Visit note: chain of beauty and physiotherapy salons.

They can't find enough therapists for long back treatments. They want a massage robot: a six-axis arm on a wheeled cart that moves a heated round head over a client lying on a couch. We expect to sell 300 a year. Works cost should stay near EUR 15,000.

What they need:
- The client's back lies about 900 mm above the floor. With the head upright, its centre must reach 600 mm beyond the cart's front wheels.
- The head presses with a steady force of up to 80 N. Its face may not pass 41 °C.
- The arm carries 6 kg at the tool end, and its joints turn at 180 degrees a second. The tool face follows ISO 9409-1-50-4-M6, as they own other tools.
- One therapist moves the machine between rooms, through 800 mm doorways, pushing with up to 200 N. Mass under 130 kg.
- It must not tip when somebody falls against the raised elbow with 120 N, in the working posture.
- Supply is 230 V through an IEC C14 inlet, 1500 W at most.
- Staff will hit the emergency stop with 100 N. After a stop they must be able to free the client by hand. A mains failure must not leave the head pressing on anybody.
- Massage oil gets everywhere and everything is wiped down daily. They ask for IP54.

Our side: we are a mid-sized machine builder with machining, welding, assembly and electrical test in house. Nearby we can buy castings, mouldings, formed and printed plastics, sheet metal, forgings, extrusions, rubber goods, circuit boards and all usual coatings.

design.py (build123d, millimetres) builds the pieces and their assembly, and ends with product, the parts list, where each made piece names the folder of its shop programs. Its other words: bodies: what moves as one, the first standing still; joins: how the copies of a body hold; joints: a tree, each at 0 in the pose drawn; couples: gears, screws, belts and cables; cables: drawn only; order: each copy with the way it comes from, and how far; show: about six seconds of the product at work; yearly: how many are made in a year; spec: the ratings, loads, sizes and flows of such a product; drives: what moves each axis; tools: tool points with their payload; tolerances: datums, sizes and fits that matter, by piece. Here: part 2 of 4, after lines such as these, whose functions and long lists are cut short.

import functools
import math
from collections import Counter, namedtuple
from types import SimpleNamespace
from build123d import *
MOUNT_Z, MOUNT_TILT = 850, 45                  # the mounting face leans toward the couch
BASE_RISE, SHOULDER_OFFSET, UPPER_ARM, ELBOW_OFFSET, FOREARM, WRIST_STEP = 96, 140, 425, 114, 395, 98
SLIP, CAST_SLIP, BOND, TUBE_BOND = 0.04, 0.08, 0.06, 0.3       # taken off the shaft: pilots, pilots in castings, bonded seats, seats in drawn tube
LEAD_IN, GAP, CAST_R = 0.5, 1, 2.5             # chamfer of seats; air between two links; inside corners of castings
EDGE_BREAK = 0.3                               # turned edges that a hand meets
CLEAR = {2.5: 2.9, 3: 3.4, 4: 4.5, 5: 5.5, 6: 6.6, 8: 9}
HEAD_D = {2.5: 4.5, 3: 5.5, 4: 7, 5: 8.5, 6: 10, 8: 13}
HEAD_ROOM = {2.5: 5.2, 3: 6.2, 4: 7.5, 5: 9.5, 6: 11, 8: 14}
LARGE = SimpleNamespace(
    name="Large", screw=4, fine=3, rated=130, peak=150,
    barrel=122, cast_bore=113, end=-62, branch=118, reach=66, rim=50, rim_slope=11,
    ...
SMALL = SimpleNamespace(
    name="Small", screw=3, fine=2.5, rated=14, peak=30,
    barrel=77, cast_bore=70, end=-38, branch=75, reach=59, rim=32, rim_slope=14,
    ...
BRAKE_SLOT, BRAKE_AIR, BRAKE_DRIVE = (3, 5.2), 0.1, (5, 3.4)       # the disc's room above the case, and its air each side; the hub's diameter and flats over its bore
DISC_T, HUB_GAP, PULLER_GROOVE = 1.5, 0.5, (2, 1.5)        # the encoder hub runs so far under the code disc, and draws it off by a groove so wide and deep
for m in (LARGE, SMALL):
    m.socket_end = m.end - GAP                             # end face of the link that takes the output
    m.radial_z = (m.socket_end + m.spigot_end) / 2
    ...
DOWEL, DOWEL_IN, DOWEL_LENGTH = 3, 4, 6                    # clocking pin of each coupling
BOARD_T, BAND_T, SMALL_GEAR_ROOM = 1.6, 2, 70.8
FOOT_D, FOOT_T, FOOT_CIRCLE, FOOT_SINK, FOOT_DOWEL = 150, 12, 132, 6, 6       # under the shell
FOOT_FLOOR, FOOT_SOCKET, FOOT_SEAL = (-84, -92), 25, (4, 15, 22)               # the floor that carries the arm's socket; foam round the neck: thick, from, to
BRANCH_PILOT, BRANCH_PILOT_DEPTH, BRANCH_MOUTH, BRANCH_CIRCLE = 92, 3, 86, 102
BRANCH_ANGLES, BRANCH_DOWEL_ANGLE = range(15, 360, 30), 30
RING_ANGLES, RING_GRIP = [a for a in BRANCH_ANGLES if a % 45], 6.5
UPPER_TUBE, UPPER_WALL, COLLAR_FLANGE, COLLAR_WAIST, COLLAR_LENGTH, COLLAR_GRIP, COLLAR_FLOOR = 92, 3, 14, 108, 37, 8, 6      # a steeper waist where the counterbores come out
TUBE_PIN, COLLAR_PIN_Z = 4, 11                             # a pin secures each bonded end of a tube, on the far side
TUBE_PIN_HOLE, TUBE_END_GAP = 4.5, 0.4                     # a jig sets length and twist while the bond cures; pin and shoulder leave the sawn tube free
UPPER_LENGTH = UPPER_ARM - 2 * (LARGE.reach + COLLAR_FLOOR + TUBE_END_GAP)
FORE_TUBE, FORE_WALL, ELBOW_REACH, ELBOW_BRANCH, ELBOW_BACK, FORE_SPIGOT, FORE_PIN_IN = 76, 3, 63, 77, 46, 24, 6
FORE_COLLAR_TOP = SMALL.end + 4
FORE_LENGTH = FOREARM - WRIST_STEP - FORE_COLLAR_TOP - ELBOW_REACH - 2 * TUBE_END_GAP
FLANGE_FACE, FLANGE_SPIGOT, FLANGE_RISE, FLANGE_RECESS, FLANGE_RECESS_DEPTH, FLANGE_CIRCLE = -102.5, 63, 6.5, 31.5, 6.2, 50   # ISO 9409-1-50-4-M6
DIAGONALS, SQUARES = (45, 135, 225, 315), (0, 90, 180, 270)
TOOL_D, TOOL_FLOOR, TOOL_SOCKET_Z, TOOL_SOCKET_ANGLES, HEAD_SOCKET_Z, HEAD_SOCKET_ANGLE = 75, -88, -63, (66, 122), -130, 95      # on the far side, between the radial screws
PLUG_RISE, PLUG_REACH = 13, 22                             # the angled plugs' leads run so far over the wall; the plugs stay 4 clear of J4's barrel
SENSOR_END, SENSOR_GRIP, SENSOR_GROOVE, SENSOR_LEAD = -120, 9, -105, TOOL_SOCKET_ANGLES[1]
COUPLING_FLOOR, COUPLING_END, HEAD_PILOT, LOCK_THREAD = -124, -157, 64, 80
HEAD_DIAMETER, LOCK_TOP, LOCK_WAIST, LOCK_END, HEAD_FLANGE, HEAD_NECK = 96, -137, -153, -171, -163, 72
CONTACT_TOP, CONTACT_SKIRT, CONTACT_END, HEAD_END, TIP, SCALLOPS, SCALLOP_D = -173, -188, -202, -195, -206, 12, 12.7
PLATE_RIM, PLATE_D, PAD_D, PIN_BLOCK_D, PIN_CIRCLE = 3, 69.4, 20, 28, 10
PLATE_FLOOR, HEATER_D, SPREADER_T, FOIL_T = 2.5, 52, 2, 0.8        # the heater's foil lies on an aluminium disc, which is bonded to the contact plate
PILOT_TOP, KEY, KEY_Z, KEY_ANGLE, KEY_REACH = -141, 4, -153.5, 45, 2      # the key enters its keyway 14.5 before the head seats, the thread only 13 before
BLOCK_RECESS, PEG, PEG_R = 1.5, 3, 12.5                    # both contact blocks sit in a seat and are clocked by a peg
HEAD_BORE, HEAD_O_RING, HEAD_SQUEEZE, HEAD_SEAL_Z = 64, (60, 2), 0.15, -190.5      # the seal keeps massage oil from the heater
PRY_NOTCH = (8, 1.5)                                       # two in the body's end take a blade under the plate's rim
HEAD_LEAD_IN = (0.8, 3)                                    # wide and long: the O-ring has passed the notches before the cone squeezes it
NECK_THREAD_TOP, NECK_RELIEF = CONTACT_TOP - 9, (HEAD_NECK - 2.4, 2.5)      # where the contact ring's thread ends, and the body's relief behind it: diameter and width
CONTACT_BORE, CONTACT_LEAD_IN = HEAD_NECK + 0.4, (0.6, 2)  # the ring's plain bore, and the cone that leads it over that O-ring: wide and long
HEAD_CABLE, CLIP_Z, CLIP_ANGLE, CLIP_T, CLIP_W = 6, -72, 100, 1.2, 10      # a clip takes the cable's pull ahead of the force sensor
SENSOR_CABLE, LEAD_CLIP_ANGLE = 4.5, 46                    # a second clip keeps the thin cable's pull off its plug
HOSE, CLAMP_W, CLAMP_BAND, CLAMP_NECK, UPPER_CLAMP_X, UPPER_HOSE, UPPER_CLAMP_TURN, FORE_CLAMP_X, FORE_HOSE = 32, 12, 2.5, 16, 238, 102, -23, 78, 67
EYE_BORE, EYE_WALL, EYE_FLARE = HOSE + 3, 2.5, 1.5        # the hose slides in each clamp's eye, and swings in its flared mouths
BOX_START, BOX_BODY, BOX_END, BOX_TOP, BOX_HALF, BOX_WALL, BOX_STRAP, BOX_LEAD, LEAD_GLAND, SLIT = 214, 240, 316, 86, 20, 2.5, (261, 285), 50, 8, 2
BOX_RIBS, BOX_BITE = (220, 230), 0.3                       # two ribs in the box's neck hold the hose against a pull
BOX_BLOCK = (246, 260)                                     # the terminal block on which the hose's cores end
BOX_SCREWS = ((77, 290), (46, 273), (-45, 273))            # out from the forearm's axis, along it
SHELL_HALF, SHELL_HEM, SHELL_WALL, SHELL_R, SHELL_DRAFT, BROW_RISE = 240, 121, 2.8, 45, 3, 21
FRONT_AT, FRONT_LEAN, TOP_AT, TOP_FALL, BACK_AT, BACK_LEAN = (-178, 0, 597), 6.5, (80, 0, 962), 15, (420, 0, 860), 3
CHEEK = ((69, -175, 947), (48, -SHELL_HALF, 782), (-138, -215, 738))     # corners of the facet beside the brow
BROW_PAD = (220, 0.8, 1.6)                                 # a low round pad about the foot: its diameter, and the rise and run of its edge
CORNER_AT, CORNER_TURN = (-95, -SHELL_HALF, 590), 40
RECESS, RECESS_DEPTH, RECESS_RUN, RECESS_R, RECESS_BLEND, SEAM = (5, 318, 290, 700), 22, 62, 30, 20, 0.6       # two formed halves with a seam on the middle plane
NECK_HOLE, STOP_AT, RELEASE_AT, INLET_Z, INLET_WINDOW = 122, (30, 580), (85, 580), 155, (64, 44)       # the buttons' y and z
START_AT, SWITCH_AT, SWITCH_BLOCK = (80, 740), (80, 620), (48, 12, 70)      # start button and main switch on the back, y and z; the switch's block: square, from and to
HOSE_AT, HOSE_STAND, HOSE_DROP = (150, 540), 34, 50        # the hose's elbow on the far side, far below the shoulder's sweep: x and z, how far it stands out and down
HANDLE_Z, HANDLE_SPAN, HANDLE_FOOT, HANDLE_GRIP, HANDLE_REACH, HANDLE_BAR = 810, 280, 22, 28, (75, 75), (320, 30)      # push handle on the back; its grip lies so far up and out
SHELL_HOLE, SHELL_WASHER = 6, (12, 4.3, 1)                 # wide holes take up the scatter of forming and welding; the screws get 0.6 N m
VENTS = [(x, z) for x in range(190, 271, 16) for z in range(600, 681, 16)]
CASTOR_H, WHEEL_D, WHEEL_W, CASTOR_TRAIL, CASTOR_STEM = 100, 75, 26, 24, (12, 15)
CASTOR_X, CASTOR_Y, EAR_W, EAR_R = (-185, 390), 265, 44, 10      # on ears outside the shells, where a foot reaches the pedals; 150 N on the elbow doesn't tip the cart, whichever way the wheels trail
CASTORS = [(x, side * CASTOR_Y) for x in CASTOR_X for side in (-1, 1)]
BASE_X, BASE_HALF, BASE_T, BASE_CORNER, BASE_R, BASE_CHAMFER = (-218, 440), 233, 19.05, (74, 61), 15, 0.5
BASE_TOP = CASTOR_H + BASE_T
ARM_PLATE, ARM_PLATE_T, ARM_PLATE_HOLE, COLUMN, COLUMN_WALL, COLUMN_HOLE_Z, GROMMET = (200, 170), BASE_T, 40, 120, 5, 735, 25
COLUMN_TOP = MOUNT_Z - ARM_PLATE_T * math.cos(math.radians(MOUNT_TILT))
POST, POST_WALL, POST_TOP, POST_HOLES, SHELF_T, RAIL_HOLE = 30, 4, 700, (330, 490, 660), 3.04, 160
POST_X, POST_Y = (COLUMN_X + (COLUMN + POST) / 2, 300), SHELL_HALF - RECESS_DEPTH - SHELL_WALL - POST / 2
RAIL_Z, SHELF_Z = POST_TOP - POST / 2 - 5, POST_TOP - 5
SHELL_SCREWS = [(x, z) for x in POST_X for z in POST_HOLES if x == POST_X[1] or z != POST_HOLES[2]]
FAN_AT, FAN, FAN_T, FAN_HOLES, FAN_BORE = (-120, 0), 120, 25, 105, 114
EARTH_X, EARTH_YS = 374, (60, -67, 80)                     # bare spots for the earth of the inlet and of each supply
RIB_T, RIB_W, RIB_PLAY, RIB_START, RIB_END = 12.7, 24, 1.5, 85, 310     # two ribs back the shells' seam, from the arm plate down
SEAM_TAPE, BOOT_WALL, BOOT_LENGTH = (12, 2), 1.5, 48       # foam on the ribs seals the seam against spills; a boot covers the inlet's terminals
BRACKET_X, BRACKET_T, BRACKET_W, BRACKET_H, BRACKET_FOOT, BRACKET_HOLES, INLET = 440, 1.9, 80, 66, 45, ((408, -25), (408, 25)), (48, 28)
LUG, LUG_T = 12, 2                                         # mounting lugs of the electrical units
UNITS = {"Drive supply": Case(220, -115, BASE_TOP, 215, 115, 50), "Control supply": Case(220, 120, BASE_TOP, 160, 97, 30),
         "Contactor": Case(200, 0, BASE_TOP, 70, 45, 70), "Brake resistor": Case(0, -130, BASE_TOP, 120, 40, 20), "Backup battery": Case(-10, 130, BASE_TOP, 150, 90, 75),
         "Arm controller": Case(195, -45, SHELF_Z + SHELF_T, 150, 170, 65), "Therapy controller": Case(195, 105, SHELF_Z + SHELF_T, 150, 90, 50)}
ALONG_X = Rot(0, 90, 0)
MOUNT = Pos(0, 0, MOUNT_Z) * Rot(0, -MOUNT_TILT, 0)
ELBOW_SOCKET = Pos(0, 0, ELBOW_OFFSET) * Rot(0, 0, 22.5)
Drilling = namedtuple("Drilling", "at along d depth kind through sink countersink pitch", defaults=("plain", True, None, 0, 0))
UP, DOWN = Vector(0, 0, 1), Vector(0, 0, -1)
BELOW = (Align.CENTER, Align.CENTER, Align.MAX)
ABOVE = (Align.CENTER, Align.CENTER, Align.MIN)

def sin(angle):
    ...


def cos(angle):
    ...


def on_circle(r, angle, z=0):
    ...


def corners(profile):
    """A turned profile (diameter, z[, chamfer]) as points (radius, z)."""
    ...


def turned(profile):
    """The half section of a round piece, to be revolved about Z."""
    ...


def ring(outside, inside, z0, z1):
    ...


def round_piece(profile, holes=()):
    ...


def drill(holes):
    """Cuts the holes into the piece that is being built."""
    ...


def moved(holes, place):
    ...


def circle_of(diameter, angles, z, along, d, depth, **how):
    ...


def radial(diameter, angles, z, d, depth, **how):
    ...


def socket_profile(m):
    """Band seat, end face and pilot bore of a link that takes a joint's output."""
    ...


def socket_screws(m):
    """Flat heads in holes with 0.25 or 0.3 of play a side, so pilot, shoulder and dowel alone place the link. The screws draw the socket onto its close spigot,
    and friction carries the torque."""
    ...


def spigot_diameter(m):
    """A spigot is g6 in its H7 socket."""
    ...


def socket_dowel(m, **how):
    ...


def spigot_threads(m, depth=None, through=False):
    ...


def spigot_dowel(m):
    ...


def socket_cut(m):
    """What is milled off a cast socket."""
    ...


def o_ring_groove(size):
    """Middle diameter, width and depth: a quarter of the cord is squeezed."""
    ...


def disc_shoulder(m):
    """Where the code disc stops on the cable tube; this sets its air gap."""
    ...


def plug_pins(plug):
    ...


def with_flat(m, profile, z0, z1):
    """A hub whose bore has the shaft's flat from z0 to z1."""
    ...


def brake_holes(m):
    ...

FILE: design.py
def make_brake_body(m):
    (outside, height), inside, z = m.brake, m.shaft_tip + 6, m.case_back
    room, (low, high) = m.brake_circle - CLEAR[m.fine] - 1.5, BRAKE_SLOT
    return round_piece([(inside, z), (outside, z), (outside, z + height, 0.3), (inside, z + height), (inside, z + high), (room, z + high), (room, z + low), (inside, z + low)], brake_holes(m))


def make_brake_hub(m):
    """It sits on the shaft's flat, between the shoulder and the encoder hub; four flats drive the disc."""
    outside, flats = (m.shaft_tip + size for size in BRAKE_DRIVE)
    with BuildPart() as hub:
        add(with_flat(m, ring(outside, m.shaft_tip, m.brake_seat, m.hub_low), m.brake_seat + 1.5, m.hub_low))
        Box(flats, flats, m.shaft_end, align=ABOVE, mode=Mode.INTERSECT)
    return hub.part


def make_brake_disc(m):
    """It floats along its hub, and finds its own place between the brake's faces."""
    (outside, flats), (low, high) = (m.shaft_tip + size + SLIP for size in BRAKE_DRIVE), BRAKE_SLOT
    with BuildPart() as disc:
        with BuildSketch(Plane.XY.offset(m.case_back + low + BRAKE_AIR)):
            Circle((m.brake_circle - CLEAR[m.fine] - 2.5) / 2)
            with BuildSketch(mode=Mode.SUBTRACT):
                Circle(outside / 2)
                Rectangle(flats, flats, mode=Mode.INTERSECT)
        extrude(amount=high - low - 2 * BRAKE_AIR)
    return disc.part


def make_motor_magnet(m):
    """As many poles as the rotor, round the outside of a steel cup: their angle is the motor's electrical angle, known at switch-on. The cup screens the code disc from them."""
    (inside, outside), floor = m.pole_ring, m.tail_z + m.tail[2]
    return round_piece([(m.hub_seat, m.cup_z, 0.3), (outside, m.cup_z, 0.3), (outside, m.magnet_top), (inside, m.magnet_top), (inside, floor), (m.hub_seat, floor)])


def make_output_magnet(m):
    """A master and a nonius track on a steel disc, pressed onto the tube's shoulder."""
    bore, low, back = m.disc_seat, disc_shoulder(m), m.magnet_top - DISC_T
    return round_piece([(bore, low, 0.1), (bore + 3, low), (bore + 3, back), (m.code_disc, back), (m.code_disc, m.magnet_top), (bore, m.magnet_top)])


def make_plug(plug):
    """A side-entry header with its keyed plug pushed in."""
    with BuildPart() as pair:
        Box(plug.length, plug.width, plug.height - 0.6, align=ABOVE)
        with Locations((plug.length / 4, 0, 0)):
            Box(plug.length / 2, plug.width / 4, plug.height, align=ABOVE)        # key and latch
        with Locations(plug_pins(plug)):
            Cylinder(plug.drill / 2 - 0.1, BOARD_T + 0.5, align=BELOW)
    return pair.part


def make_spacer(d, length):
    """Hexagon spacer: a stud below z = 0, a tapped hole at the top."""
    with BuildPart() as spacer:
        with BuildSketch():
            RegularPolygon(HEAD_D[d] / 2, 6, major_radius=False, rotation=30)
        extrude(amount=length)
        Cylinder(d / 2, 2 * d, align=BELOW)
        with Locations((0, 0, length)):
            Cylinder(d / 2, 7, align=BELOW, mode=Mode.SUBTRACT)
    return spacer.part


# ================================================================ standard parts
def make_screw(d, length, head="cap"):
    """ISO 4762, ISO 7380 (button) or a pan-head tapping screw, with its socket."""
    shank = [(d, -length, 0.12 * d), (0, -length)]
    top, profile = {"cap": lambda: (d, [(HEAD_D[d], d, 0.1 * d), (HEAD_D[d], 0), (d, 0)]),
                    "button": lambda: (0.55 * d, [(0.9 * d, 0.55 * d), (1.6 * d, 0.3 * d), (1.9 * d, 0.08 * d), (1.9 * d, 0), (d, 0)]),
                    "pan": lambda: (2.4, [(3.6, 2.4), (5.5, 1.4), (5.5, 0), (d, 0)])}[head]()
    with BuildPart() as screw:
        revolve(turned([(0, top), *profile, *shank]), Axis.Z)
        with BuildSketch(Plane.XY.offset(top)):
            RegularPolygon((0.4 if head == "cap" else 0.31) * d, 6, major_radius=False)
        extrude(amount=-0.42 * d, mode=Mode.SUBTRACT)
    return screw.part


def make_set_screw(d, length):
    """ISO 4026; its top face is z = 0."""
    with BuildPart() as screw:
        revolve(turned([(0, 0), (d, 0, 0.08 * d), (d, -length, 0.16 * d), (0, -length)]), Axis.Z)
        with BuildSketch():
            RegularPolygon(d / 4, 6, major_radius=False)
        extrude(amount=-0.4 * length, mode=Mode.SUBTRACT)
    return screw.part


def make_dowel(d, length):
    return round_piece([(0, 0), (d, 0, 0.1 * d), (d, length, 0.1 * d), (0, length)])


# ================================================================ foot, upper arm and forearm
def foot_profile():
    m, floor, (top, under) = LARGE, -BASE_RISE, FOOT_FLOOR
    return [(100, floor, LEAD_IN), (FOOT_D, floor, LEAD_IN), (FOOT_D, floor + FOOT_T, 1), (m.band_seat + 2, floor + FOOT_T), (m.band_seat + 2, m.spigot_end),
            *socket_profile(m), (m.mouth, m.spigot_end), (m.mouth, top), (FOOT_SOCKET, top), (FOOT_SOCKET, under), (100, under)]


def foot_bolts():
    return circle_of(FOOT_CIRCLE, DIAGONALS, FOOT_T - BASE_RISE, DOWN, CLEAR[8], FOOT_T, sink=(HEAD_ROOM[8], FOOT_SINK))


def foot_dowels():
    return circle_of(FOOT_CIRCLE, (0, 180), FOOT_T - BASE_RISE, DOWN, FOOT_DOWEL + 0.1, FOOT_T)


def make_foot():
    return round_piece(foot_profile(), foot_bolts() + foot_dowels() + socket_dowel(LARGE) + socket_screws(LARGE))


def make_base_socket():
    """M23 hybrid socket, screwed into the foot's floor at z = 0, with the cart's plug on"""
    thread = FOOT_FLOOR[0] - FOOT_FLOOR[1]
    return round_piece([(0, thread), (FOOT_SOCKET, thread, 0.5), (FOOT_SOCKET, 0), (30, 0), (30, -3), (23, -3), (23, -8), (28, -8), (28, -28), (22, -30), (22, -44), (14, -50), (0, -50)])


def make_foot_seal():
    """Foam tape round the foot's neck; the shells close on it"""
    thick, low, high = FOOT_SEAL
    neck = LARGE.band_seat + 2
    return round_piece(ring(neck + 2 * thick, neck, low, high))


def coupling_ring_profile():
    """Joins J2's output to the branch of J1, under the band"""
    m = LARGE
    back = m.spigot_end - BRANCH_PILOT_DEPTH + 0.5
    return [(m.mouth, back), (BRANCH_PILOT - CAST_SLIP, back, LEAD_IN), (BRANCH_PILOT - CAST_SLIP, m.spigot_end), *socket_profile(m), (m.mouth, m.spigot_end)]


def coupling_ring_screws():
    m = LARGE
    width = m.socket_end - m.spigot_end
    return circle_of(BRANCH_CIRCLE, RING_ANGLES, m.socket_end, DOWN, CLEAR[m.screw], width, sink=(HEAD_ROOM[m.screw], width - RING_GRIP))


def coupling_ring_dowels():
    m = LARGE
    return socket_dowel(m, through=True) + circle_of(BRANCH_CIRCLE, [BRANCH_DOWEL_ANGLE], m.socket_end, DOWN, DOWEL + 0.1, m.socket_end - m.spigot_end)


def make_coupling_ring():
    return round_piece(coupling_ring_profile(), coupling_ring_screws() + coupling_ring_dowels() + socket_screws(LARGE))


def upper_collar_profile():
    back, bore, seat = 0.5 - BRANCH_PILOT_DEPTH, UPPER_TUBE - 2 * UPPER_WALL - 2, UPPER_TUBE + TUBE_BOND
    return [(bore, back, LEAD_IN), (BRANCH_PILOT - CAST_SLIP, back, LEAD_IN), (BRANCH_PILOT - CAST_SLIP, 0), (LARGE.branch, 0, LEAD_IN), (LARGE.branch, COLLAR_FLANGE),
            (COLLAR_WAIST, COLLAR_FLANGE + (LARGE.branch - COLLAR_WAIST) / 2), (UPPER_TUBE + 2.4, COLLAR_LENGTH, EDGE_BREAK), (seat, COLLAR_LENGTH, 0.3), (seat, COLLAR_FLOOR), (bore, COLLAR_FLOOR)]


def upper_collar_screws():
    return circle_of(BRANCH_CIRCLE, BRANCH_ANGLES, COLLAR_LENGTH, DOWN, CLEAR[LARGE.screw], COLLAR_LENGTH, sink=(HEAD_ROOM[LARGE.screw], COLLAR_LENGTH - COLLAR_GRIP))


def upper_collar_dowel():
    return circle_of(BRANCH_CIRCLE, [BRANCH_DOWEL_ANGLE], 0, UP, DOWEL + 0.1, 3, through=False)


def upper_collar_radials():
    """The pry hole, and the hole of the tube's pin."""
    wall = (LARGE.branch - UPPER_TUBE) / 2
    return radial(LARGE.branch, [180], 3.5, 4, 5, through=False) + radial(LARGE.branch, [0], COLLAR_PIN_Z, TUBE_PIN, wall + 0.5, kind="ream")


def make_upper_collar():
    return round_piece(upper_collar_profile(), upper_collar_screws() + upper_collar_dowel() + upper_collar_radials())


def upper_tube_pins():
    inset = COLLAR_PIN_Z - COLLAR_FLOOR - TUBE_END_GAP
    return [h for z in (inset, UPPER_LENGTH - inset) for h in radial(UPPER_TUBE, [0], z, TUBE_PIN_HOLE, UPPER_WALL + 0.5)]


def make_upper_arm_tube():
    return round_piece(ring(UPPER_TUBE, UPPER_TUBE - 2 * UPPER_WALL, 0, UPPER_LENGTH), upper_tube_pins())


def fore_tube_pins():
    inset = FORE_PIN_IN - TUBE_END_GAP
    return [h for z, angle in ((inset, 180), (FORE_LENGTH - inset, 0)) for h in radial(FORE_TUBE, [angle], z, TUBE_PIN_HOLE, FORE_WALL + 0.5)]


def make_forearm_tube():
    return round_piece(ring(FORE_TUBE, FORE_TUBE - 2 * FORE_WALL, 0, FORE_LENGTH), fore_tube_pins())


def forearm_collar_profile():
    m, seat = SMALL, FORE_TUBE - 2 * FORE_WALL - TUBE_BOND
    top = FORE_COLLAR_TOP + FORE_SPIGOT
    return [(50, m.spigot_end, LEAD_IN), (spigot_diameter(m), m.spigot_end, 0.8), (spigot_diameter(m), m.end), (FORE_TUBE, m.end, EDGE_BREAK), (FORE_TUBE, FORE_COLLAR_TOP, EDGE_BREAK),
            (seat, FORE_COLLAR_TOP), (seat, top, 1), (60, top, LEAD_IN), (60, m.end + 2), (50, m.end - 3)]


def forearm_collar_radials():
    seat = FORE_TUBE - 2 * FORE_WALL - TUBE_BOND
    return spigot_threads(SMALL, 8.3, through=True) + radial(seat, [SMALL.dowel_angle], FORE_COLLAR_TOP + FORE_PIN_IN, TUBE_PIN, 5.3, kind="ream")


def make_forearm_collar():
    return round_piece(forearm_collar_profile(), forearm_collar_radials() + spigot_dowel(SMALL))


def elbow_bowl(wall, top):
    """The elbow's rounded back, from its socket down."""
    r, neck = LARGE.branch / 2 - wall, ELBOW_OFFSET + LARGE.spigot_end - 10
    with BuildPart() as bowl:
        with BuildSketch(Plane.XZ):
            with BuildLine():
                Polyline((0, wall - ELBOW_BACK), (0, top), (r, top), (r, neck))
                Spline((r, neck), (r - 4, -8), (r - 22 + wall / 3, 10 + 0.8 * wall - ELBOW_BACK), (0, wall - ELBOW_BACK), tangents=((0, -1), (-1, 0)))
            make_face()
        revolve(axis=Axis.Z)
    return bowl.part


def elbow_skin(stock=0, end_stock=0):
    seat = FORE_TUBE - 2 * FORE_WALL - TUBE_BOND + 2 * stock
    end = ELBOW_REACH + FORE_SPIGOT + end_stock
    branch = [(0, 20), (ELBOW_BRANCH, 20), (ELBOW_BRANCH, ELBOW_REACH + stock), (seat, ELBOW_REACH + 2 * stock), (seat, end, 1), (0, end)]
    with BuildPart() as skin:
        add(elbow_bowl(0, ELBOW_OFFSET + LARGE.socket_end + end_stock), rotation=(0, 0, 180))
        revolve(turned(branch).moved(ALONG_X), Axis.X)
        fillet([e for e in skin.edges().filter_by(GeomType.BSPLINE) if e.center().X > 20], CAST_R)
    return skin.part


def elbow_room(run_out=5):
    ledge = ELBOW_OFFSET + LARGE.spigot_end - 7
    with BuildPart() as room:
        add(elbow_bowl(5, ledge), rotation=(0, 0, 180))
        fillet(room.edges().filter_by(GeomType.CIRCLE).sort_by(Axis.Z)[-1], CAST_R)
        Cylinder(LARGE.mouth / 2, ELBOW_OFFSET + LARGE.socket_end + run_out, align=ABOVE)
        with BuildSketch(Plane.YZ.offset(20)):
            Circle(30)
        extrude(amount=ELBOW_REACH + FORE_SPIGOT + run_out - 20)
    return room.part


def elbow_pin():
    return [Drilling(Vector(ELBOW_REACH + FORE_PIN_IN, 0, FORE_TUBE / 2 - FORE_WALL - TUBE_BOND / 2), DOWN, TUBE_PIN, 5.3, kind="ream")]


def make_elbow():
    m = LARGE
    with BuildPart() as elbow:
        add(elbow_skin())
        add(elbow_room(), mode=Mode.SUBTRACT)
        revolve(turned(socket_cut(m)).moved(ELBOW_SOCKET), Axis.Z, mode=Mode.SUBTRACT)
        drill(moved(socket_screws(m) + socket_dowel(m), ELBOW_SOCKET) + elbow_pin())
    return elbow.part


# ================================================================ tool flange, force sensor and head
def tool_flange_profile():
    m, shoulder = SMALL, FLANGE_FACE + FLANGE_RISE
    floor = FLANGE_FACE + FLANGE_RECESS_DEPTH
    return [(0, floor), (FLANGE_RECESS, floor), (FLANGE_RECESS, FLANGE_FACE, 1), (FLANGE_SPIGOT - 0.03, FLANGE_FACE, 1), (FLANGE_SPIGOT - 0.03, shoulder),
            (TOOL_D, shoulder, 0.3), (TOOL_D, m.spigot_end), *socket_profile(m), (53, m.spigot_end), (53, TOOL_FLOOR), (0, TOOL_FLOOR)]


def tool_face_holes():
    """ISO 9409-1-50-4-M6: four threads and the dowel hole."""
    return (circle_of(FLANGE_CIRCLE, DIAGONALS, FLANGE_FACE, UP, 6, 9, kind="tap", through=False)
            + circle_of(FLANGE_CIRCLE, [0], FLANGE_FACE, UP, 6, 6.2, kind="ream", through=False))


def tool_socket_holes():
    return radial(TOOL_D, TOOL_SOCKET_ANGLES, TOOL_SOCKET_Z, 8, 11.5, kind="tap", pitch=1)


def clip_thread():
    return radial(TOOL_D, (CLIP_ANGLE, LEAD_CLIP_ANGLE), CLIP_Z, 4, 7, kind="tap", through=False)


def make_tool_flange():
    return round_piece(tool_flange_profile(), tool_face_holes() + socket_dowel(SMALL) + socket_screws(SMALL) + tool_socket_holes() + clip_thread())


def make_cable_clip(cable):
    """P-clip; its screw is on the z axis, and the cable runs along x"""
    middle = (-CLIP_W, cable / 2 + CLIP_T)
    with BuildPart() as clip:
        with BuildSketch(Plane.YZ):
            with Locations(middle):
                Circle(middle[1])
                Circle(cable / 2, mode=Mode.SUBTRACT)
            with Locations((CLIP_W / 2, 0)):
                Rectangle(1.5 * CLIP_W, 2 * CLIP_T, align=(Align.MAX, Align.MIN))
            with Locations(middle):
                Circle(cable / 2, mode=Mode.SUBTRACT)
        extrude(amount=CLIP_W / 2, both=True)
        Hole(CLEAR[4] / 2)
    return clip.part


def sensor_bolts():
    height = FLANGE_FACE - SENSOR_END
    return circle_of(FLANGE_CIRCLE, DIAGONALS, SENSOR_END, UP, CLEAR[6], height, sink=(HEAD_ROOM[6], height - SENSOR_GRIP))


def sensor_threads():
    return circle_of(FLANGE_CIRCLE, SQUARES, SENSOR_END, UP, 4, 8, kind="tap", through=False)


def make_force_sensor():
    top, groove = FLANGE_FACE + FLANGE_RISE - 0.3, SENSOR_GROOVE
    profile = [(0, SENSOR_END + 3), (FLANGE_RECESS, SENSOR_END + 3), (FLANGE_RECESS, SENSOR_END), (TOOL_D, SENSOR_END, 0.3), (TOOL_D, groove - 1), (TOOL_D - 5, groove - 1),
               (TOOL_D - 5, groove + 1), (TOOL_D, groove + 1), (TOOL_D, top, 0.3), (FLANGE_SPIGOT, top, LEAD_IN), (FLANGE_SPIGOT, FLANGE_FACE), (0, FLANGE_FACE)]
    windows = radial(TOOL_D, (232, 258), SENSOR_END + 5, 6, 1, through=False)             # status lamp and zeroing key
    dowel = circle_of(FLANGE_CIRCLE, [0], FLANGE_FACE, DOWN, 6.1, 4.5, through=False)
    return round_piece(profile, sensor_bolts() + sensor_threads() + windows + dowel)


def head_coupling_profile():
    pilot, thread_end = FLANGE_RECESS - SLIP, LOCK_TOP - 13
    recess = [(0, COUPLING_FLOOR + BLOCK_RECESS), (PIN_BLOCK_D, COUPLING_FLOOR + BLOCK_RECESS), (PIN_BLOCK_D, COUPLING_FLOOR, 0.3)]
    return [*recess, (HEAD_PILOT, COUPLING_FLOOR), (HEAD_PILOT, COUPLING_END, LEAD_IN), (TOOL_D + 1, COUPLING_END, LEAD_IN), (TOOL_D + 1, thread_end),
            (LOCK_THREAD, thread_end, 1), (LOCK_THREAD, LOCK_TOP - 1, 1), (TOOL_D, LOCK_TOP - 1), (TOOL_D, SENSOR_END, 0.3), (pilot, SENSOR_END), (pilot, SENSOR_END + 2.5, LEAD_IN), (0, SENSOR_END + 2.5)]


def head_coupling_screws():
    return circle_of(FLANGE_CIRCLE, SQUARES, COUPLING_FLOOR, UP, CLEAR[4], SENSOR_END - COUPLING_FLOOR)


def head_key():
    return radial(TOOL_D + 1, [KEY_ANGLE], KEY_Z, KEY, (TOOL_D + 1 - HEAD_PILOT) / 2 + 0.3, kind="ream")


def index_mark():
    """A dimple above the key."""
    return radial(TOOL_D, [KEY_ANGLE], HEAD_SOCKET_Z, 3, 0.2, through=False)


def peg_hole(r, z, along):
    return circle_of(2 * r, [KEY_ANGLE], z, along, PEG + 0.1, 2.5, through=False)


def pin_block_peg():
    return peg_hole(PEG_R - PEG, COUPLING_FLOOR + BLOCK_RECESS, UP)


def pad_block_peg():
    return peg_hole(PEG_R, PILOT_TOP, DOWN)


def head_socket_hole():
    return radial(TOOL_D, [HEAD_SOCKET_ANGLE], HEAD_SOCKET_Z, 8, 6, kind="tap", pitch=1)


def make_head_coupling():
    return round_piece(head_coupling_profile(), head_coupling_screws() + pin_block_peg() + head_key() + index_mark() + head_socket_hole())


def lock_ring_profile():
    thread_end, neck = LOCK_TOP - 12, HEAD_NECK + 1
    return [(neck, LOCK_END, 0.3), (83, LOCK_END, 0.5), (83, LOCK_END + 3), (86, LOCK_END + 3, 0.5), (89, LOCK_WAIST - 4), (HEAD_DIAMETER, LOCK_WAIST), (HEAD_DIAMETER, LOCK_TOP, 2.5),
            (LOCK_THREAD, LOCK_TOP), (LOCK_THREAD, thread_end), (LOCK_THREAD + 0.6, thread_end), (LOCK_THREAD + 0.6, thread_end - 4), (77.5, thread_end - 4), (77.5, HEAD_FLANGE), (neck, HEAD_FLANGE, 0.3)]


def make_lock_ring():
    return round_piece(lock_ring_profile())


def head_body_profile():
    pilot, inside, (flare, cone), (root, width) = HEAD_PILOT - SLIP, HEAD_PILOT - 8, HEAD_LEAD_IN, NECK_RELIEF
    relief = NECK_THREAD_TOP + width
    return [(HEAD_BORE, HEAD_END + cone), (HEAD_BORE + 2 * flare, HEAD_END), (HEAD_NECK, HEAD_END, 1), (HEAD_NECK, NECK_THREAD_TOP), (root, NECK_THREAD_TOP), (root, relief), (HEAD_NECK, relief),
            (HEAD_NECK, HEAD_FLANGE), (77, HEAD_FLANGE, 0.3), (77, COUPLING_END, 0.3), (pilot, COUPLING_END), (pilot, PILOT_TOP, LEAD_IN),
            (PAD_D, PILOT_TOP, 0.3), (PAD_D, PILOT_TOP - 4), (inside, PILOT_TOP - 4), (inside, COUPLING_END - 3), (HEAD_BORE, COUPLING_END - 3)]


def keyway():
    """Radius of its floor, its width, and where its round end is centred."""
    return HEAD_PILOT / 2 - KEY_REACH - 0.4, KEY + 0.2, KEY_Z - 0.5


def make_head_body():
    floor, width, end = keyway()
    with BuildPart() as body:
        revolve(turned(head_body_profile()), Axis.Z)
        with BuildSketch(Plane(origin=on_circle(floor, KEY_ANGLE, PILOT_TOP), x_dir=UP, z_dir=on_circle(1, KEY_ANGLE))):
            SlotCenterToCenter(2 * (PILOT_TOP - end), width)
        extrude(amount=KEY, mode=Mode.SUBTRACT)
        with Locations((0, 0, HEAD_END)):
            Box(2 * HEAD_NECK, *PRY_NOTCH, align=ABOVE, mode=Mode.SUBTRACT)
        drill(pad_block_peg())
    return body.part


def contact_ring_profile():
    lip, thread_end, (flare, cone) = HEAD_END - PLATE_RIM, HEAD_END + 3, CONTACT_LEAD_IN
    return [(62.4, CONTACT_END, 0.5), (82, CONTACT_END), (91, CONTACT_END + 4), (91, CONTACT_SKIRT - 2), (HEAD_DIAMETER, CONTACT_SKIRT), (HEAD_DIAMETER, CONTACT_TOP - 4),
            (88, CONTACT_TOP), (CONTACT_BORE + 2 * flare, CONTACT_TOP), (CONTACT_BORE, CONTACT_TOP - cone), (CONTACT_BORE, NECK_THREAD_TOP), (HEAD_NECK, NECK_THREAD_TOP), (HEAD_NECK, thread_end),
            (HEAD_NECK + 0.6, thread_end), (HEAD_NECK + 0.6, HEAD_END - 1), (PLATE_D + 0.2, HEAD_END - 1), (PLATE_D + 0.2, lip), (62.4, lip)]


def scallop_circle():
    return 91 + SCALLOP_D - 4


def make_contact_ring():
    with BuildPart() as nut:
        revolve(turned(contact_ring_profile()), Axis.Z)
        with Locations((0, 0, CONTACT_SKIRT - 2)):
            with PolarLocations(scallop_circle() / 2, SCALLOPS):
                Cylinder(SCALLOP_D / 2, 20, align=BELOW, mode=Mode.SUBTRACT)        # finger grips
    return nut.part


def head_seal_groove():
    """Diameter of its floor, from and to."""
    _, width, _ = o_ring_groove(HEAD_O_RING)
    return HEAD_BORE - 2 * (1 - HEAD_SQUEEZE) * HEAD_O_RING[1], HEAD_SEAL_Z - width / 2, HEAD_SEAL_Z + width / 2


def contact_plate_profile():
    lip, spigot, (floor, low, high) = HEAD_END - PLATE_RIM, HEAD_BORE - SLIP, head_seal_groove()
    top, inside = high + 1.5, HEAD_BORE - 8
    return [(0, TIP), (44, TIP), (54, TIP + 0.8), (60, TIP + 2.4), (62, CONTACT_END), (62, lip), (PLATE_D, lip, 0.3), (PLATE_D, HEAD_END, 0.3), (spigot, HEAD_END),
            (spigot, low), (floor, low), (floor, high), (spigot, high), (spigot, top, LEAD_IN), (inside, top, 0.3), (inside, TIP + PLATE_FLOOR, 1.5), (0, TIP + PLATE_FLOOR)]


def make_contact_plate():
    return round_piece(contact_plate_profile())


def make_heater():
    """Limiter, thermal fuse and thermistor stand on the aluminium disc, in windows of the foil, so they feel the plate and not the foil. The face gets its heat through the disc:
    the limiter, fed by the heater's own two wires, cuts the foil off with the disc at 41 C at the latest, under the 55 C that the fuse holds for good"""
    with BuildPart() as heater:
        Cylinder(HEATER_D / 2, SPREADER_T + FOIL_T, align=ABOVE)
        for x, y, length, width, height in ((12, 0, 8, 16, 4.5), (0, 14, 11, 4, 4), (-12, 0, 4, 6, 2.5)):
            with Locations((x, y, SPREADER_T)):
                Box(length + 4, width + 4, FOIL_T, align=ABOVE, mode=Mode.SUBTRACT)
                Box(length, width, height, align=ABOVE)
    return heater.part


def make_spring_contacts():
    """Four sprung pins in their insulator, drawn pressed in by 1.5 of their 2.5 stroke"""
    seat, peg = COUPLING_FLOOR + BLOCK_RECESS, pin_block_peg()[0]
    height = seat - PILOT_TOP - 1.2
    with BuildPart() as block:
        with Locations((0, 0, seat)):
            Cylinder((PIN_BLOCK_D - BOND) / 2, 3, align=BELOW)
            Cylinder(8, height - 3, align=BELOW)
            with PolarLocations(PIN_CIRCLE / 2, 4, KEY_ANGLE):
                Cylinder(1, height, align=BELOW)
        with Locations(peg.at):
            Cylinder(PEG / 2, 2, align=ABOVE)
    return block.part


def make_contact_pads():
    """Four gilt pads in their insulator"""
    with BuildPart() as block:
        with Locations((0, 0, PILOT_TOP)):
            Cylinder((PAD_D - BOND) / 2, 6, align=BELOW)
            Cylinder(PEG_R + PEG, 1, align=ABOVE)
            with PolarLocations(PIN_CIRCLE / 2, 4, KEY_ANGLE):
                Cylinder(2.5, 1.2, align=ABOVE)
        with Locations(pad_block_peg()[0].at):
            Cylinder(PEG / 2, 2, align=BELOW)
    return block.part


def make_tool_socket(length):
    """M8 panel socket with its angled plug on; the panel's face is z = 0, and the lead leaves along x."""
    with BuildPart() as plug:
        revolve(turned([(0, -length), (8, -length), (8, 0), (11, 0), (11, 2), (9, 2), (9, 3), (10, 3), (10, 8), (9, 8), (9, PLUG_RISE + 5, 1), (0, PLUG_RISE + 5)]), Axis.Z)
        revolve(turned([(0, 0), (8.5, 0), (8.5, 12), (7, PLUG_REACH), (0, PLUG_REACH)]).moved(Pos(0, 0, PLUG_RISE) * ALONG_X), Axis((0, 0, PLUG_RISE), (1, 0, 0)))
    return plug.part


# ================================================================ hose fittings
def clamp_screw(tube):
    return Drilling(Vector(tube / 2 + CLAMP_BAND + 4, -CLAMP_NECK / 2, 0), Vector(0, 1, 0), CLEAR[3], (CLAMP_NECK - SLIT) / 2, through=False)


def clamp_holes(tube):
    screw = clamp_screw(tube)
    return [screw, screw._replace(d=3, depth=CLAMP_NECK, through=True, kind="tap")]

def clamp_outline(tube, offset):
    with BuildSketch() as outline:
        Circle(tube / 2 + CLAMP_BAND)
        with Locations((offset, 0)):
            Circle(EYE_BORE / 2 + EYE_WALL)
        Rectangle(offset, CLAMP_NECK, align=(Align.MIN, Align.CENTER))
        fillet([v for v in outline.vertices() if abs(abs(v.Y) - CLAMP_NECK / 2) < 0.01], 1.5)
        Circle((tube - SLIP) / 2, mode=Mode.SUBTRACT)               # springs on, a little tight
        with Locations((offset, 0)):
            Circle(EYE_BORE / 2, mode=Mode.SUBTRACT)
        Rectangle(offset, SLIT, align=(Align.MIN, Align.CENTER), mode=Mode.SUBTRACT)
    return outline.sketch


def clamp_mouths(tube, offset):
    """Place, bore and chamfer of the band and of the eye."""
    return (0, tube - SLIP, LEAD_IN), (offset, EYE_BORE, EYE_FLARE)


def hose_clamp(tube, offset):
    """A band round the tube and an eye through which the hose slides. The slit ends in the eye, so the screw across it draws only the band tight."""
    with BuildPart() as clamp:
        extrude(clamp_outline(tube, offset), CLAMP_W / 2, both=True)
        for x, bore, size in clamp_mouths(tube, offset):
            with Locations(*(Pos(x, 0, 0) * Rot(turn, 0, 0) * Pos(0, 0, CLAMP_W / 2) for turn in (0, 180))):
                Cone(bore / 2 - size, bore / 2 + size, 2 * size, align=BELOW, mode=Mode.SUBTRACT)
        drill(clamp_holes(tube))
    return clamp.part


def make_upper_hose_clamp():
    return hose_clamp(UPPER_TUBE, UPPER_HOSE)


def make_fore_hose_clamp():
    return hose_clamp(FORE_TUBE, FORE_HOSE)


def box_screws():
    return [Drilling(Vector(x, -BOX_HALF, z), Vector(0, 1, 0), 3.2, BOX_HALF, sink=(6, BOX_HALF - 5)) for x, z in BOX_SCREWS]


def junction_box(side):
    """One half of the box in which the hose ends; the two halves clamp the forearm between them."""
    low, length = FORE_TUBE / 2 + 3, BOX_END - BOX_BODY
    with BuildPart() as box:
        with BuildSketch(Plane.XY.offset(BOX_BODY)):
            with Locations(((low + BOX_TOP) / 2, 0)):
                RectangleRounded(BOX_TOP - low, 2 * BOX_HALF, 9)
        extrude(amount=length)
        fillet(box.faces().sort_by(Axis.Z)[-1].edges(), 3)
        with Locations((FORE_HOSE, 0, BOX_START)):
            Cylinder(HOSE / 2 + 2.5, BOX_BODY - BOX_START, align=ABOVE)
        with BuildSketch(Plane.XY.offset(BOX_STRAP[0])):
            Circle(low)
            Rectangle(low + 10, 2 * BOX_HALF - 4, align=(Align.MIN, Align.CENTER))
            RectangleRounded(low + 9, 18, 3, align=(Align.MAX, Align.CENTER))
            Circle(FORE_TUBE / 2, mode=Mode.SUBTRACT)
        extrude(amount=BOX_STRAP[1] - BOX_STRAP[0])
        with BuildSketch(Plane.XY.offset(BOX_BODY + BOX_WALL)):
            with Locations(((low + BOX_TOP) / 2, 0)):
                RectangleRounded(BOX_TOP - low - 2 * BOX_WALL, 2 * (BOX_HALF - BOX_WALL), 9 - BOX_WALL)
        extrude(amount=length - 2 * BOX_WALL - 1, mode=Mode.SUBTRACT)
        with Locations([(x, 0, z) for x, z in BOX_SCREWS[:2]]):
            Cylinder(4.5, 2 * BOX_HALF - 4, rotation=(90, 0, 0))
        drill([Drilling(Vector(FORE_HOSE, 0, BOX_START), UP, HOSE + 0.4, BOX_BODY - BOX_START + BOX_WALL + 1),
               Drilling(Vector(FORE_HOSE, 0, BOX_END), DOWN, 12, 5), Drilling(Vector(BOX_LEAD, 0, BOX_END), DOWN, LEAD_GLAND, 5)])
        with Locations([(FORE_HOSE, 0, z) for z in BOX_RIBS]):
            Cylinder(HOSE / 2 + 1, 2)
            Cylinder(HOSE / 2 - BOX_BITE, 2, mode=Mode.SUBTRACT)
        split(bisect_by=Plane(origin=(0, side * SLIT / 4, 0), z_dir=(0, side, 0)))
        drill(box_screws() if side < 0 else [Drilling(Vector(x, 0, z), Vector(0, 1, 0), 2.3, 10) for x, z in BOX_SCREWS])
    return box.part


def make_junction_box_front():
    return junction_box(-1)


def make_junction_box_back():
    return junction_box(1)


def make_head_plug():
    """M12 push-pull socket, held in the box's wall, with its plug in."""
    return round_piece([(0, -12), (15, -12), (15, -3.6), (12, -3.6), (12, 0), (17, 0), (17, 4), (14, 4), (14, 8), (15, 8), (15, 26), (12, 28), (12, 36), (0, 36)])


def make_plug_boot():
    return round_piece([(6.2, 36), (14, 36), (14, 42), (9, 68), (6.2, 68)])


def make_terminal_block():
    with BuildPart() as block:
        with Locations((FORE_HOSE - 3, BOX_HALF - BOX_WALL, BOX_BLOCK[0])):
            Box(22, 32, BOX_BLOCK[1] - BOX_BLOCK[0], align=(Align.CENTER, Align.MAX, Align.MIN))
    return block.part


def make_lead_gland():
    """Cable gland with its lock nut on the box's wall; the domed nut draws its jaws onto the cable."""
    wall, flats = BOX_WALL + 1, LEAD_GLAND + 3
    with BuildPart() as gland:
        revolve(turned([(0, -wall - 3.5), (LEAD_GLAND, -wall - 3.5), (LEAD_GLAND, 4), (flats - 1, 4), (flats - 1, 11, 2), (0, 11)]), Axis.Z)
        for z, height in ((-wall - 2.5, 2.5), (0, 2.5), (4, 4)):
            with BuildSketch(Plane.XY.offset(z)):
                RegularPolygon(flats / 2, 6, major_radius=False, rotation=30)
            extrude(amount=height)
        Hole(SENSOR_CABLE / 2)
    return gland.part


# ================================================================ cart shells
def drafted(point, pitch):
    """A face of the near shell that looks along pitch, from +x toward +z, and leans in toward its side."""
    return Plane(origin=point, z_dir=(cos(pitch) * cos(SHELL_DRAFT), -sin(SHELL_DRAFT), sin(pitch) * cos(SHELL_DRAFT)))


def shell_faces():
    peak, waist, nose = map(Vector, CHEEK)
    return dict(brow=drafted((MOUNT * Pos(0, 0, BROW_RISE)).position, 90 + MOUNT_TILT), front=drafted(FRONT_AT, 180 - FRONT_LEAN),
                top=drafted(TOP_AT, 90 - TOP_FALL), back=drafted(BACK_AT, BACK_LEAN), bottom=drafted((0, 0, 5), -90),
                side=Plane(origin=(0, -SHELL_HALF, 0), z_dir=(0, -1, 0)),
                cheek=Plane(origin=peak, z_dir=(nose - peak).cross(waist - peak)),
                flank=Plane(origin=peak, z_dir=(waist - peak).cross(Vector(1, 0, -0.1))),
                corner=Plane(origin=CORNER_AT, z_dir=(-sin(CORNER_TURN), -cos(CORNER_TURN), sin(CORNER_TURN) * sin(FRONT_LEAN))))


def brow_pad(inset):
    """Half section of the pad, inset from the skin; it starts under the brow's face, which is z = 0."""
    diameter, rise, run = BROW_PAD
    edge = diameter - 2 * inset * math.tan(math.atan2(rise, run) / 2)
    return [(0, -rise - inset), (edge + 2 * run, -rise - inset), (edge - 2 * run, rise - inset), (0, rise - inset)]


@functools.cache
def shell_body(wall):
    """The near half of the cart as one body, wall inside its skin; it runs on past the seam and the hem."""
    with BuildPart() as core:
        with Locations((0, 30, 500)):
            Box(1400, 400, 1400, align=(Align.CENTER, Align.MAX, Align.CENTER))
        for face in shell_faces().values():
            split(bisect_by=face.offset(-SHELL_R), keep=Keep.BOTTOM)
    x0, x1, z0, z1 = RECESS
    with BuildPart() as body:
        add(core.part)
        offset(amount=SHELL_R - wall, kind=Kind.ARC)
        add(round_piece(brow_pad(wall)).moved(shell_faces()["brow"].location))
        for out in (0, RECESS_DEPTH + 6):
            run = out * RECESS_RUN / RECESS_DEPTH + wall * math.tan(math.atan2(RECESS_DEPTH, RECESS_RUN) / 2)
            with BuildSketch(Plane.XZ.offset(SHELL_HALF - RECESS_DEPTH - wall + out)):
                with Locations(((x0 + x1) / 2, (z0 + z1) / 2)):
                    RectangleRounded(x1 - x0 + 2 * run, z1 - z0 + 2 * run, RECESS_R + run)
        loft(ruled=True, mode=Mode.SUBTRACT)
        fillet([e for e in body.edges(Select.NEW) if e.center().Y < -SHELL_HALF + wall + RECESS_DEPTH / 3 and e.bounding_box().size.Y < RECESS_DEPTH / 2], RECESS_BLEND - wall)
    return body.part


def on_shell(face, point, along):
    """The place where a line meets that face of the far shell, z pointing out."""
    near = shell_faces()[face]
    origin, normal = (Vector(v.X, -v.Y, v.Z) for v in (near.origin, near.z_dir))
    point, along = Vector(point), Vector(along)
    return Location(Plane(origin=point + along * ((origin - point).dot(normal) / along.dot(normal)), x_dir=UP.cross(normal), z_dir=normal))


STOP_PLACE, RELEASE_PLACE = (on_shell("front", (0, *spot), (1, 0, 0)) for spot in (STOP_AT, RELEASE_AT))
START_PLACE, SWITCH_PLACE = (on_shell("back", (0, *spot), (1, 0, 0)) for spot in (START_AT, SWITCH_AT))
BUTTON_PLACES = (STOP_PLACE, RELEASE_PLACE, START_PLACE, SWITCH_PLACE)
HOSE_PLACE = Location(Plane(origin=(HOSE_AT[0], SHELL_HALF - RECESS_DEPTH, HOSE_AT[1]), x_dir=DOWN, z_dir=(0, 1, 0)))
BACK_FACE = Location(Plane(origin=BACK_AT, x_dir=(0, 1, 0), z_dir=(cos(BACK_LEAN), 0, sin(BACK_LEAN))))
HANDLE_PLACE = BACK_FACE * Pos(0, HANDLE_Z - BACK_AT[2], -SHELL_WALL - RIB_PLAY - RIB_W)      # on the back rib's inner edge


def shell_screws(side):
    return [Drilling(Vector(x, side * (SHELL_HALF - RECESS_DEPTH), z), Vector(0, -side, 0), SHELL_HOLE, SHELL_WALL + 1) for x, z in SHELL_SCREWS]


def shell_holes(side):
    vents = [Drilling(Vector(x, side * (SHELL_HALF - RECESS_DEPTH), z), Vector(0, -side, 0), 7, SHELL_WALL + 1) for x, z in VENTS]
    fittings = [h for place, d in (*((button, 22.5) for button in BUTTON_PLACES), (HOSE_PLACE, 40.5)) for h in moved([Drilling(Vector(), DOWN, d, SHELL_WALL + 1)], place)]
    skin = SHELL_WALL + RIB_PLAY + RIB_W - HANDLE_SPAN / 2 * math.tan(math.radians(SHELL_DRAFT))
    handle = moved([Drilling(Vector(side * HANDLE_SPAN / 2, 0, skin + 1), DOWN, HANDLE_FOOT + 2, SHELL_WALL + 3)], HANDLE_PLACE)
    return shell_screws(side) + vents + handle + fittings * (side > 0)


@functools.cache
def trimmed_shell():
    with BuildPart() as shell:
        add(shell_body(0))
        add(shell_body(SHELL_WALL), mode=Mode.SUBTRACT)
        split(bisect_by=Plane.XZ.offset(SEAM / 2))
        split(bisect_by=Plane.XY.offset(SHELL_HEM))
        with Locations(MOUNT):
            Cylinder(NECK_HOLE / 2, 2 * BROW_RISE, align=ABOVE, mode=Mode.SUBTRACT)
        with BuildSketch(Plane.YZ.offset(BRACKET_X)):
            with Locations((0, INLET_Z)):
                Rectangle(*INLET_WINDOW)
        extrude(amount=40, mode=Mode.SUBTRACT)
    return shell.part


def make_near_shell():
    with BuildPart() as shell:
        add(trimmed_shell())
        drill(shell_holes(-1))
    return shell.part


def make_far_shell():
    with BuildPart() as shell:
        mirror(trimmed_shell(), about=Plane.XZ)
        drill(shell_holes(1))
    return shell.part


# ================================================================ cart frame
def unit_lugs(unit):
    return [(unit.x + way * (unit.length + LUG) / 2, unit.y) for way in (-1, 1)]


def square_of(at, size):
    return [(at[0] + a * size / 2, at[1] + b * size / 2) for a in (-1, 1) for b in (-1, 1)]


def base_threads():
    on_top = [p for u in UNITS.values() if u.z == BASE_TOP for p in unit_lugs(u)] + square_of(FAN_AT, FAN_HOLES) + [*BRACKET_HOLES, *((EARTH_X, y) for y in EARTH_YS)]
    return ([Drilling(Vector(*p, BASE_T), DOWN, 4, 10, kind="tap", through=False) for p in on_top]
            + [Drilling(Vector(*p, BASE_T), DOWN, CASTOR_STEM[0], BASE_T, kind="tap") for p in CASTORS])


def base_outline():
    (front, back), (run, rise) = BASE_X, BASE_CORNER
    half = [(back, BASE_HALF), (front + run, BASE_HALF), (front, BASE_HALF - rise)]
    with BuildSketch() as outline:
        Polygon(*half, *((x, -y) for x, y in half[::-1]), align=None)
        fillet(outline.vertices().filter_by(lambda v: v.X == front or v.X == back), BASE_R)
        with Locations([(x, 0) for x in CASTOR_X]):
            SlotCenterToCenter(2 * CASTOR_Y, EAR_W, rotation=90)
        fillet([v for v in outline.vertices() if abs(v.Y) < CASTOR_Y - 1 and any(abs(abs(v.X - x) - EAR_W / 2) < 0.01 for x in CASTOR_X)], EAR_R)
        with Locations(FAN_AT):
            Circle(FAN_BORE / 2, mode=Mode.SUBTRACT)
    return outline.sketch


def make_base_plate():
    with BuildPart() as plate:
        extrude(base_outline(), BASE_T)
        chamfer(plate.faces().filter_by(Plane.XY).edges(), BASE_CHAMFER)
        drill(base_threads())
    return plate.part


def box_tube(size, wall):
    with BuildSketch() as section:
        RectangleRounded(size, size, 2 * wall)
        RectangleRounded(size - 2 * wall, size - 2 * wall, wall, mode=Mode.SUBTRACT)
    return section.sketch


def column_hole():
    return [Drilling(Vector(COLUMN / 2, 0, COLUMN_HOLE_Z - BASE_TOP), Vector(-1, 0, 0), GROMMET, COLUMN_WALL + 1)]


def make_column():
    with BuildPart() as column:
        extrude(box_tube(COLUMN, COLUMN_WALL), MOUNT_Z)
        split(bisect_by=Plane(Pos(0, 0, COLUMN_TOP - BASE_TOP) * Rot(0, -MOUNT_TILT, 0)), keep=Keep.BOTTOM)
        drill(column_hole())
    return column.part


def arm_plate_outline():
    with BuildSketch() as outline:
        RectangleRounded(*ARM_PLATE, 10)
        Circle(ARM_PLATE_HOLE / 2, mode=Mode.SUBTRACT)
    return outline.sketch


def arm_plate_holes():
    return (circle_of(FOOT_CIRCLE, DIAGONALS, ARM_PLATE_T, DOWN, 8, ARM_PLATE_T, kind="tap")
            + circle_of(FOOT_CIRCLE, (0, 180), ARM_PLATE_T, DOWN, FOOT_DOWEL, 8, kind="ream", through=False))


def make_arm_plate():
    with BuildPart() as plate:
        extrude(arm_plate_outline(), ARM_PLATE_T)
        drill(arm_plate_holes())
    return plate.part


def seam_section(inset):
    """The cart's outline on its middle plane, inset from the skin; the sketch's y is the height."""
    with BuildSketch() as outline:
        with Locations((0, BASE_TOP)):
            Rectangle(1400, 1400, align=(Align.CENTER, Align.MIN))
        for face in map(shell_faces().get, ("front", "brow", "top", "back")):
            split(bisect_by=Plane(origin=(face.origin.X, face.origin.Z), z_dir=(face.z_dir.X, face.z_dir.Z, 0)).offset(-inset), keep=Keep.BOTTOM)
        fillet(outline.vertices().filter_by(lambda v: v.Y > BASE_TOP + 1), SHELL_R - inset)
        _, foot, crest, _ = corners(brow_pad(inset))
        with Locations(Pos(0, MOUNT_Z) * Rot(0, 0, MOUNT_TILT) * Pos(0, BROW_RISE)):
            Polygon(foot, crest, (-crest[0], crest[1]), (-foot[0], foot[1]), align=None)
    return outline.sketch


def rib_outlines():
    """The front rib stands on the base plate, the back one has a strut to the cross rail; both end on the arm plate."""
    outside, inside = (seam_section(SHELL_WALL + RIB_PLAY + width) for width in (0, RIB_W))
    rail = POST_X[1] + POST / 2
    with BuildSketch() as ribs:
        add(outside)
        add(inside, mode=Mode.SUBTRACT)
        with Locations((rail, RAIL_Z)):
            Rectangle(BACK_AT[0] - rail, POST / 2, align=(Align.MIN, Align.CENTER))
        with Locations(Pos(0, MOUNT_Z) * Rot(0, 0, MOUNT_TILT)):
            Rectangle(2 * RIB_START, 2 * BROW_RISE + 10, mode=Mode.SUBTRACT)
            Rectangle(ARM_PLATE[0], ARM_PLATE_T, align=(Align.CENTER, Align.MAX), mode=Mode.SUBTRACT)
        Rectangle(1400, RIB_END, align=(Align.MIN, Align.MIN), mode=Mode.SUBTRACT)
    return ribs.faces().sort_by(Axis.X)


def rib(outline):
    with BuildPart() as plate:
        extrude(outline, RIB_T, dir=UP)
    return plate.part


def make_front_rib():
    return rib(rib_outlines()[0])


def make_back_rib():
    return rib(rib_outlines()[1])


def make_seam_tape(k):
    """Foam tape on the front (0) or back (1) rib, drawn at its free thickness."""
    width, thick = SEAM_TAPE
    outside, inside = (seam_section(SHELL_WALL + RIB_PLAY - lift) for lift in (thick, 0))
    with BuildSketch() as strips:
        add(outside)
        add(inside, mode=Mode.SUBTRACT)
        with Locations(Pos(0, MOUNT_Z) * Rot(0, 0, MOUNT_TILT)):
            Rectangle(2 * RIB_START, 2 * BROW_RISE + 10, mode=Mode.SUBTRACT)
        Rectangle(1400, RIB_END, align=(Align.MIN, Align.MIN), mode=Mode.SUBTRACT)
        Rectangle(1400, SHELL_HEM, align=(Align.MAX, Align.MIN), mode=Mode.SUBTRACT)
    with BuildPart() as tape:
        extrude(strips.faces().sort_by(Axis.X)[k], width / 2, dir=UP, both=True)
    return tape.part


def handle_bar_outline():
    with BuildSketch() as outline:
        RectangleRounded(*HANDLE_BAR, 5)
    return outline.sketch


def handle_threads():
    return [Drilling(Vector(side * HANDLE_SPAN / 2, 0, RIB_T), DOWN, 8, RIB_T, kind="tap") for side in (-1, 1)]


def make_handle_bar():
    """Welded across the back rib, so that the handle pushes the frame and not the shells."""
    with BuildPart() as bar:
        extrude(handle_bar_outline(), RIB_T)
        drill(handle_threads())
    return bar.part


POST_LENGTH, CROSS_LENGTH, SIDE_LENGTH = POST_TOP - BASE_TOP, 2 * POST_Y - POST, POST_X[1] - POST_X[0] - POST


def post_threads():
    return [Drilling(Vector(0, POST / 2, z - BASE_TOP), Vector(0, -1, 0), 4, POST_WALL, kind="tap") for z in POST_HOLES]


def cross_rail_threads():
    return [Drilling(Vector(0, POST / 2, CROSS_LENGTH / 2 + way * RAIL_HOLE), Vector(0, -1, 0), 4, POST_WALL, kind="tap") for way in (-1, 1)]


def frame_tube(length, holes=()):
    with BuildPart() as tube:
        extrude(box_tube(POST, POST_WALL), length)
        drill(holes)
    return tube.part


def make_post():
    return frame_tube(POST_LENGTH, post_threads())


def make_cross_rail():
    return frame_tube(CROSS_LENGTH, cross_rail_threads())


def make_side_rail():
    return frame_tube(SIDE_LENGTH)


SHELF_SCREWS = [(x, way * RAIL_HOLE) for x in POST_X for way in (-1, 1)]


def shelf_outline():
    with BuildSketch() as outline:
        with Locations((sum(POST_X) / 2, 0)):
            RectangleRounded(POST_X[1] - POST_X[0] + POST - 10, CROSS_LENGTH - 20, 5)
        with Locations(SHELF_SCREWS):
            Circle(CLEAR[4] / 2, mode=Mode.SUBTRACT)
    return outline.sketch


def shelf_threads():
    return [Drilling(Vector(*p, SHELF_T), DOWN, 4, SHELF_T, kind="tap") for u in UNITS.values() if u.z > BASE_TOP for p in unit_lugs(u)]


def make_shelf():
    with BuildPart() as shelf:
        extrude(shelf_outline(), SHELF_T)
        drill(shelf_threads())
    return shelf.part


def make_inlet_bracket():
    """Its foot lies on the base plate; x = 0 is its outer face."""
    t = BRACKET_T
    with BuildPart() as bracket:
        with BuildSketch(Plane.XZ) as side:
            Polygon((-BRACKET_FOOT, 0), (0, 0), (0, BRACKET_H), (-t, BRACKET_H), (-t, t), (-BRACKET_FOOT, t), align=None)
            fillet(side.vertices().sort_by_distance((0, 0, 0))[0], 2 * t)
            fillet(side.vertices().sort_by_distance((-t, t, 0))[0], t)
        extrude(amount=BRACKET_W / 2, both=True)
        with Locations((0, 0, INLET_Z - BASE_TOP)):
            Box(4 * t, *INLET, mode=Mode.SUBTRACT)
        drill([Drilling(Vector(x - BRACKET_X, y, t), DOWN, CLEAR[4], t) for x, y in BRACKET_HOLES])
    return bracket.part


# ================================================================ bought parts of the cart
def make_castor_fork():
    """Its hexagon bears at z = 0; it trails toward -x, with its brake pedal."""
    axle = Vector(-CASTOR_TRAIL, 0, WHEEL_D / 2 - CASTOR_H)
    with BuildPart() as fork:
        with BuildSketch():
            RegularPolygon(11, 6, major_radius=False)
        extrude(amount=-5)
        Cylinder(CASTOR_STEM[0] / 2, CASTOR_STEM[1], align=ABOVE)
        with Locations((0, 0, -5)):
            Cylinder(22, 10, align=BELOW)
        with BuildSketch(Plane.XZ):
            with Locations((axle.X, axle.Z)):
                Circle(10)
            with Locations((0, -16)):
                Rectangle(36, 4)
            make_hull()
        extrude(amount=WHEEL_W / 2 + 3, both=True)
        with Locations((0, 0, -18)):
            Box(120, WHEEL_W + 1, CASTOR_H, align=BELOW, mode=Mode.SUBTRACT)
        with Locations(axle):
            Cylinder(4, WHEEL_W + 7, rotation=(90, 0, 0))
        with Locations((-40, 0, -17)):
            Box(50, 20, 2)
    return fork.part


def make_castor_wheel():
    with BuildPart() as wheel:
        Cylinder(WHEEL_D / 2, WHEEL_W)
        fillet(wheel.edges().filter_by(GeomType.CIRCLE), 6)
        Hole(4.03)
    return wheel.part


def make_unit(unit):
    """A cased electrical unit with a mounting lug at each end."""
    with BuildPart() as case:
        Box(unit.length, unit.width, unit.height, align=ABOVE)
        Box(unit.length + 2 * LUG, min(unit.width, 30), LUG_T, align=ABOVE)
        drill([Drilling(Vector(x - unit.x, 0, LUG_T), DOWN, CLEAR[4], LUG_T) for x, _ in unit_lugs(unit)])
    return case.part


def make_fan():
    with BuildPart() as fan:
        with BuildSketch():
            RectangleRounded(FAN, FAN, 6)
            with Locations(square_of((0, 0), FAN_HOLES)):
                Circle(CLEAR[4] / 2, mode=Mode.SUBTRACT)
            Circle(FAN_BORE / 2, mode=Mode.SUBTRACT)
            Circle(20)
        extrude(amount=FAN_T)
        with BuildSketch():                                        # finger guard
            for r in range(56, 20, -7):
                Circle(r)
                Circle(r - 1.5, mode=Mode.SUBTRACT)
            Rectangle(FAN, 4)
            Rectangle(4, FAN)
        extrude(amount=2)
    return fan.part


def make_mains_inlet():
    """IEC 60320 C14 with fuse and filter; the panel's face is x = 0."""
    with BuildPart() as inlet:
        Box(40, INLET[0] - 0.2, INLET[1] - 0.2, align=(Align.MAX, Align.CENTER, Align.CENTER))
        Box(2.5, INLET[0] + 4, INLET[1] + 4, align=(Align.MIN, Align.CENTER, Align.CENTER))
        with Locations((-BRACKET_T - 1.05, 0, 0)):
            Box(2, 8, INLET[1] + 1)                                # snap barbs
        with Locations((0, -9, 0)):
            Box(30, 24, 17, mode=Mode.SUBTRACT)
        with Locations((2.5, 16, 0)):
            Box(2, 10, 22)                                         # fuse drawer
    return inlet.part
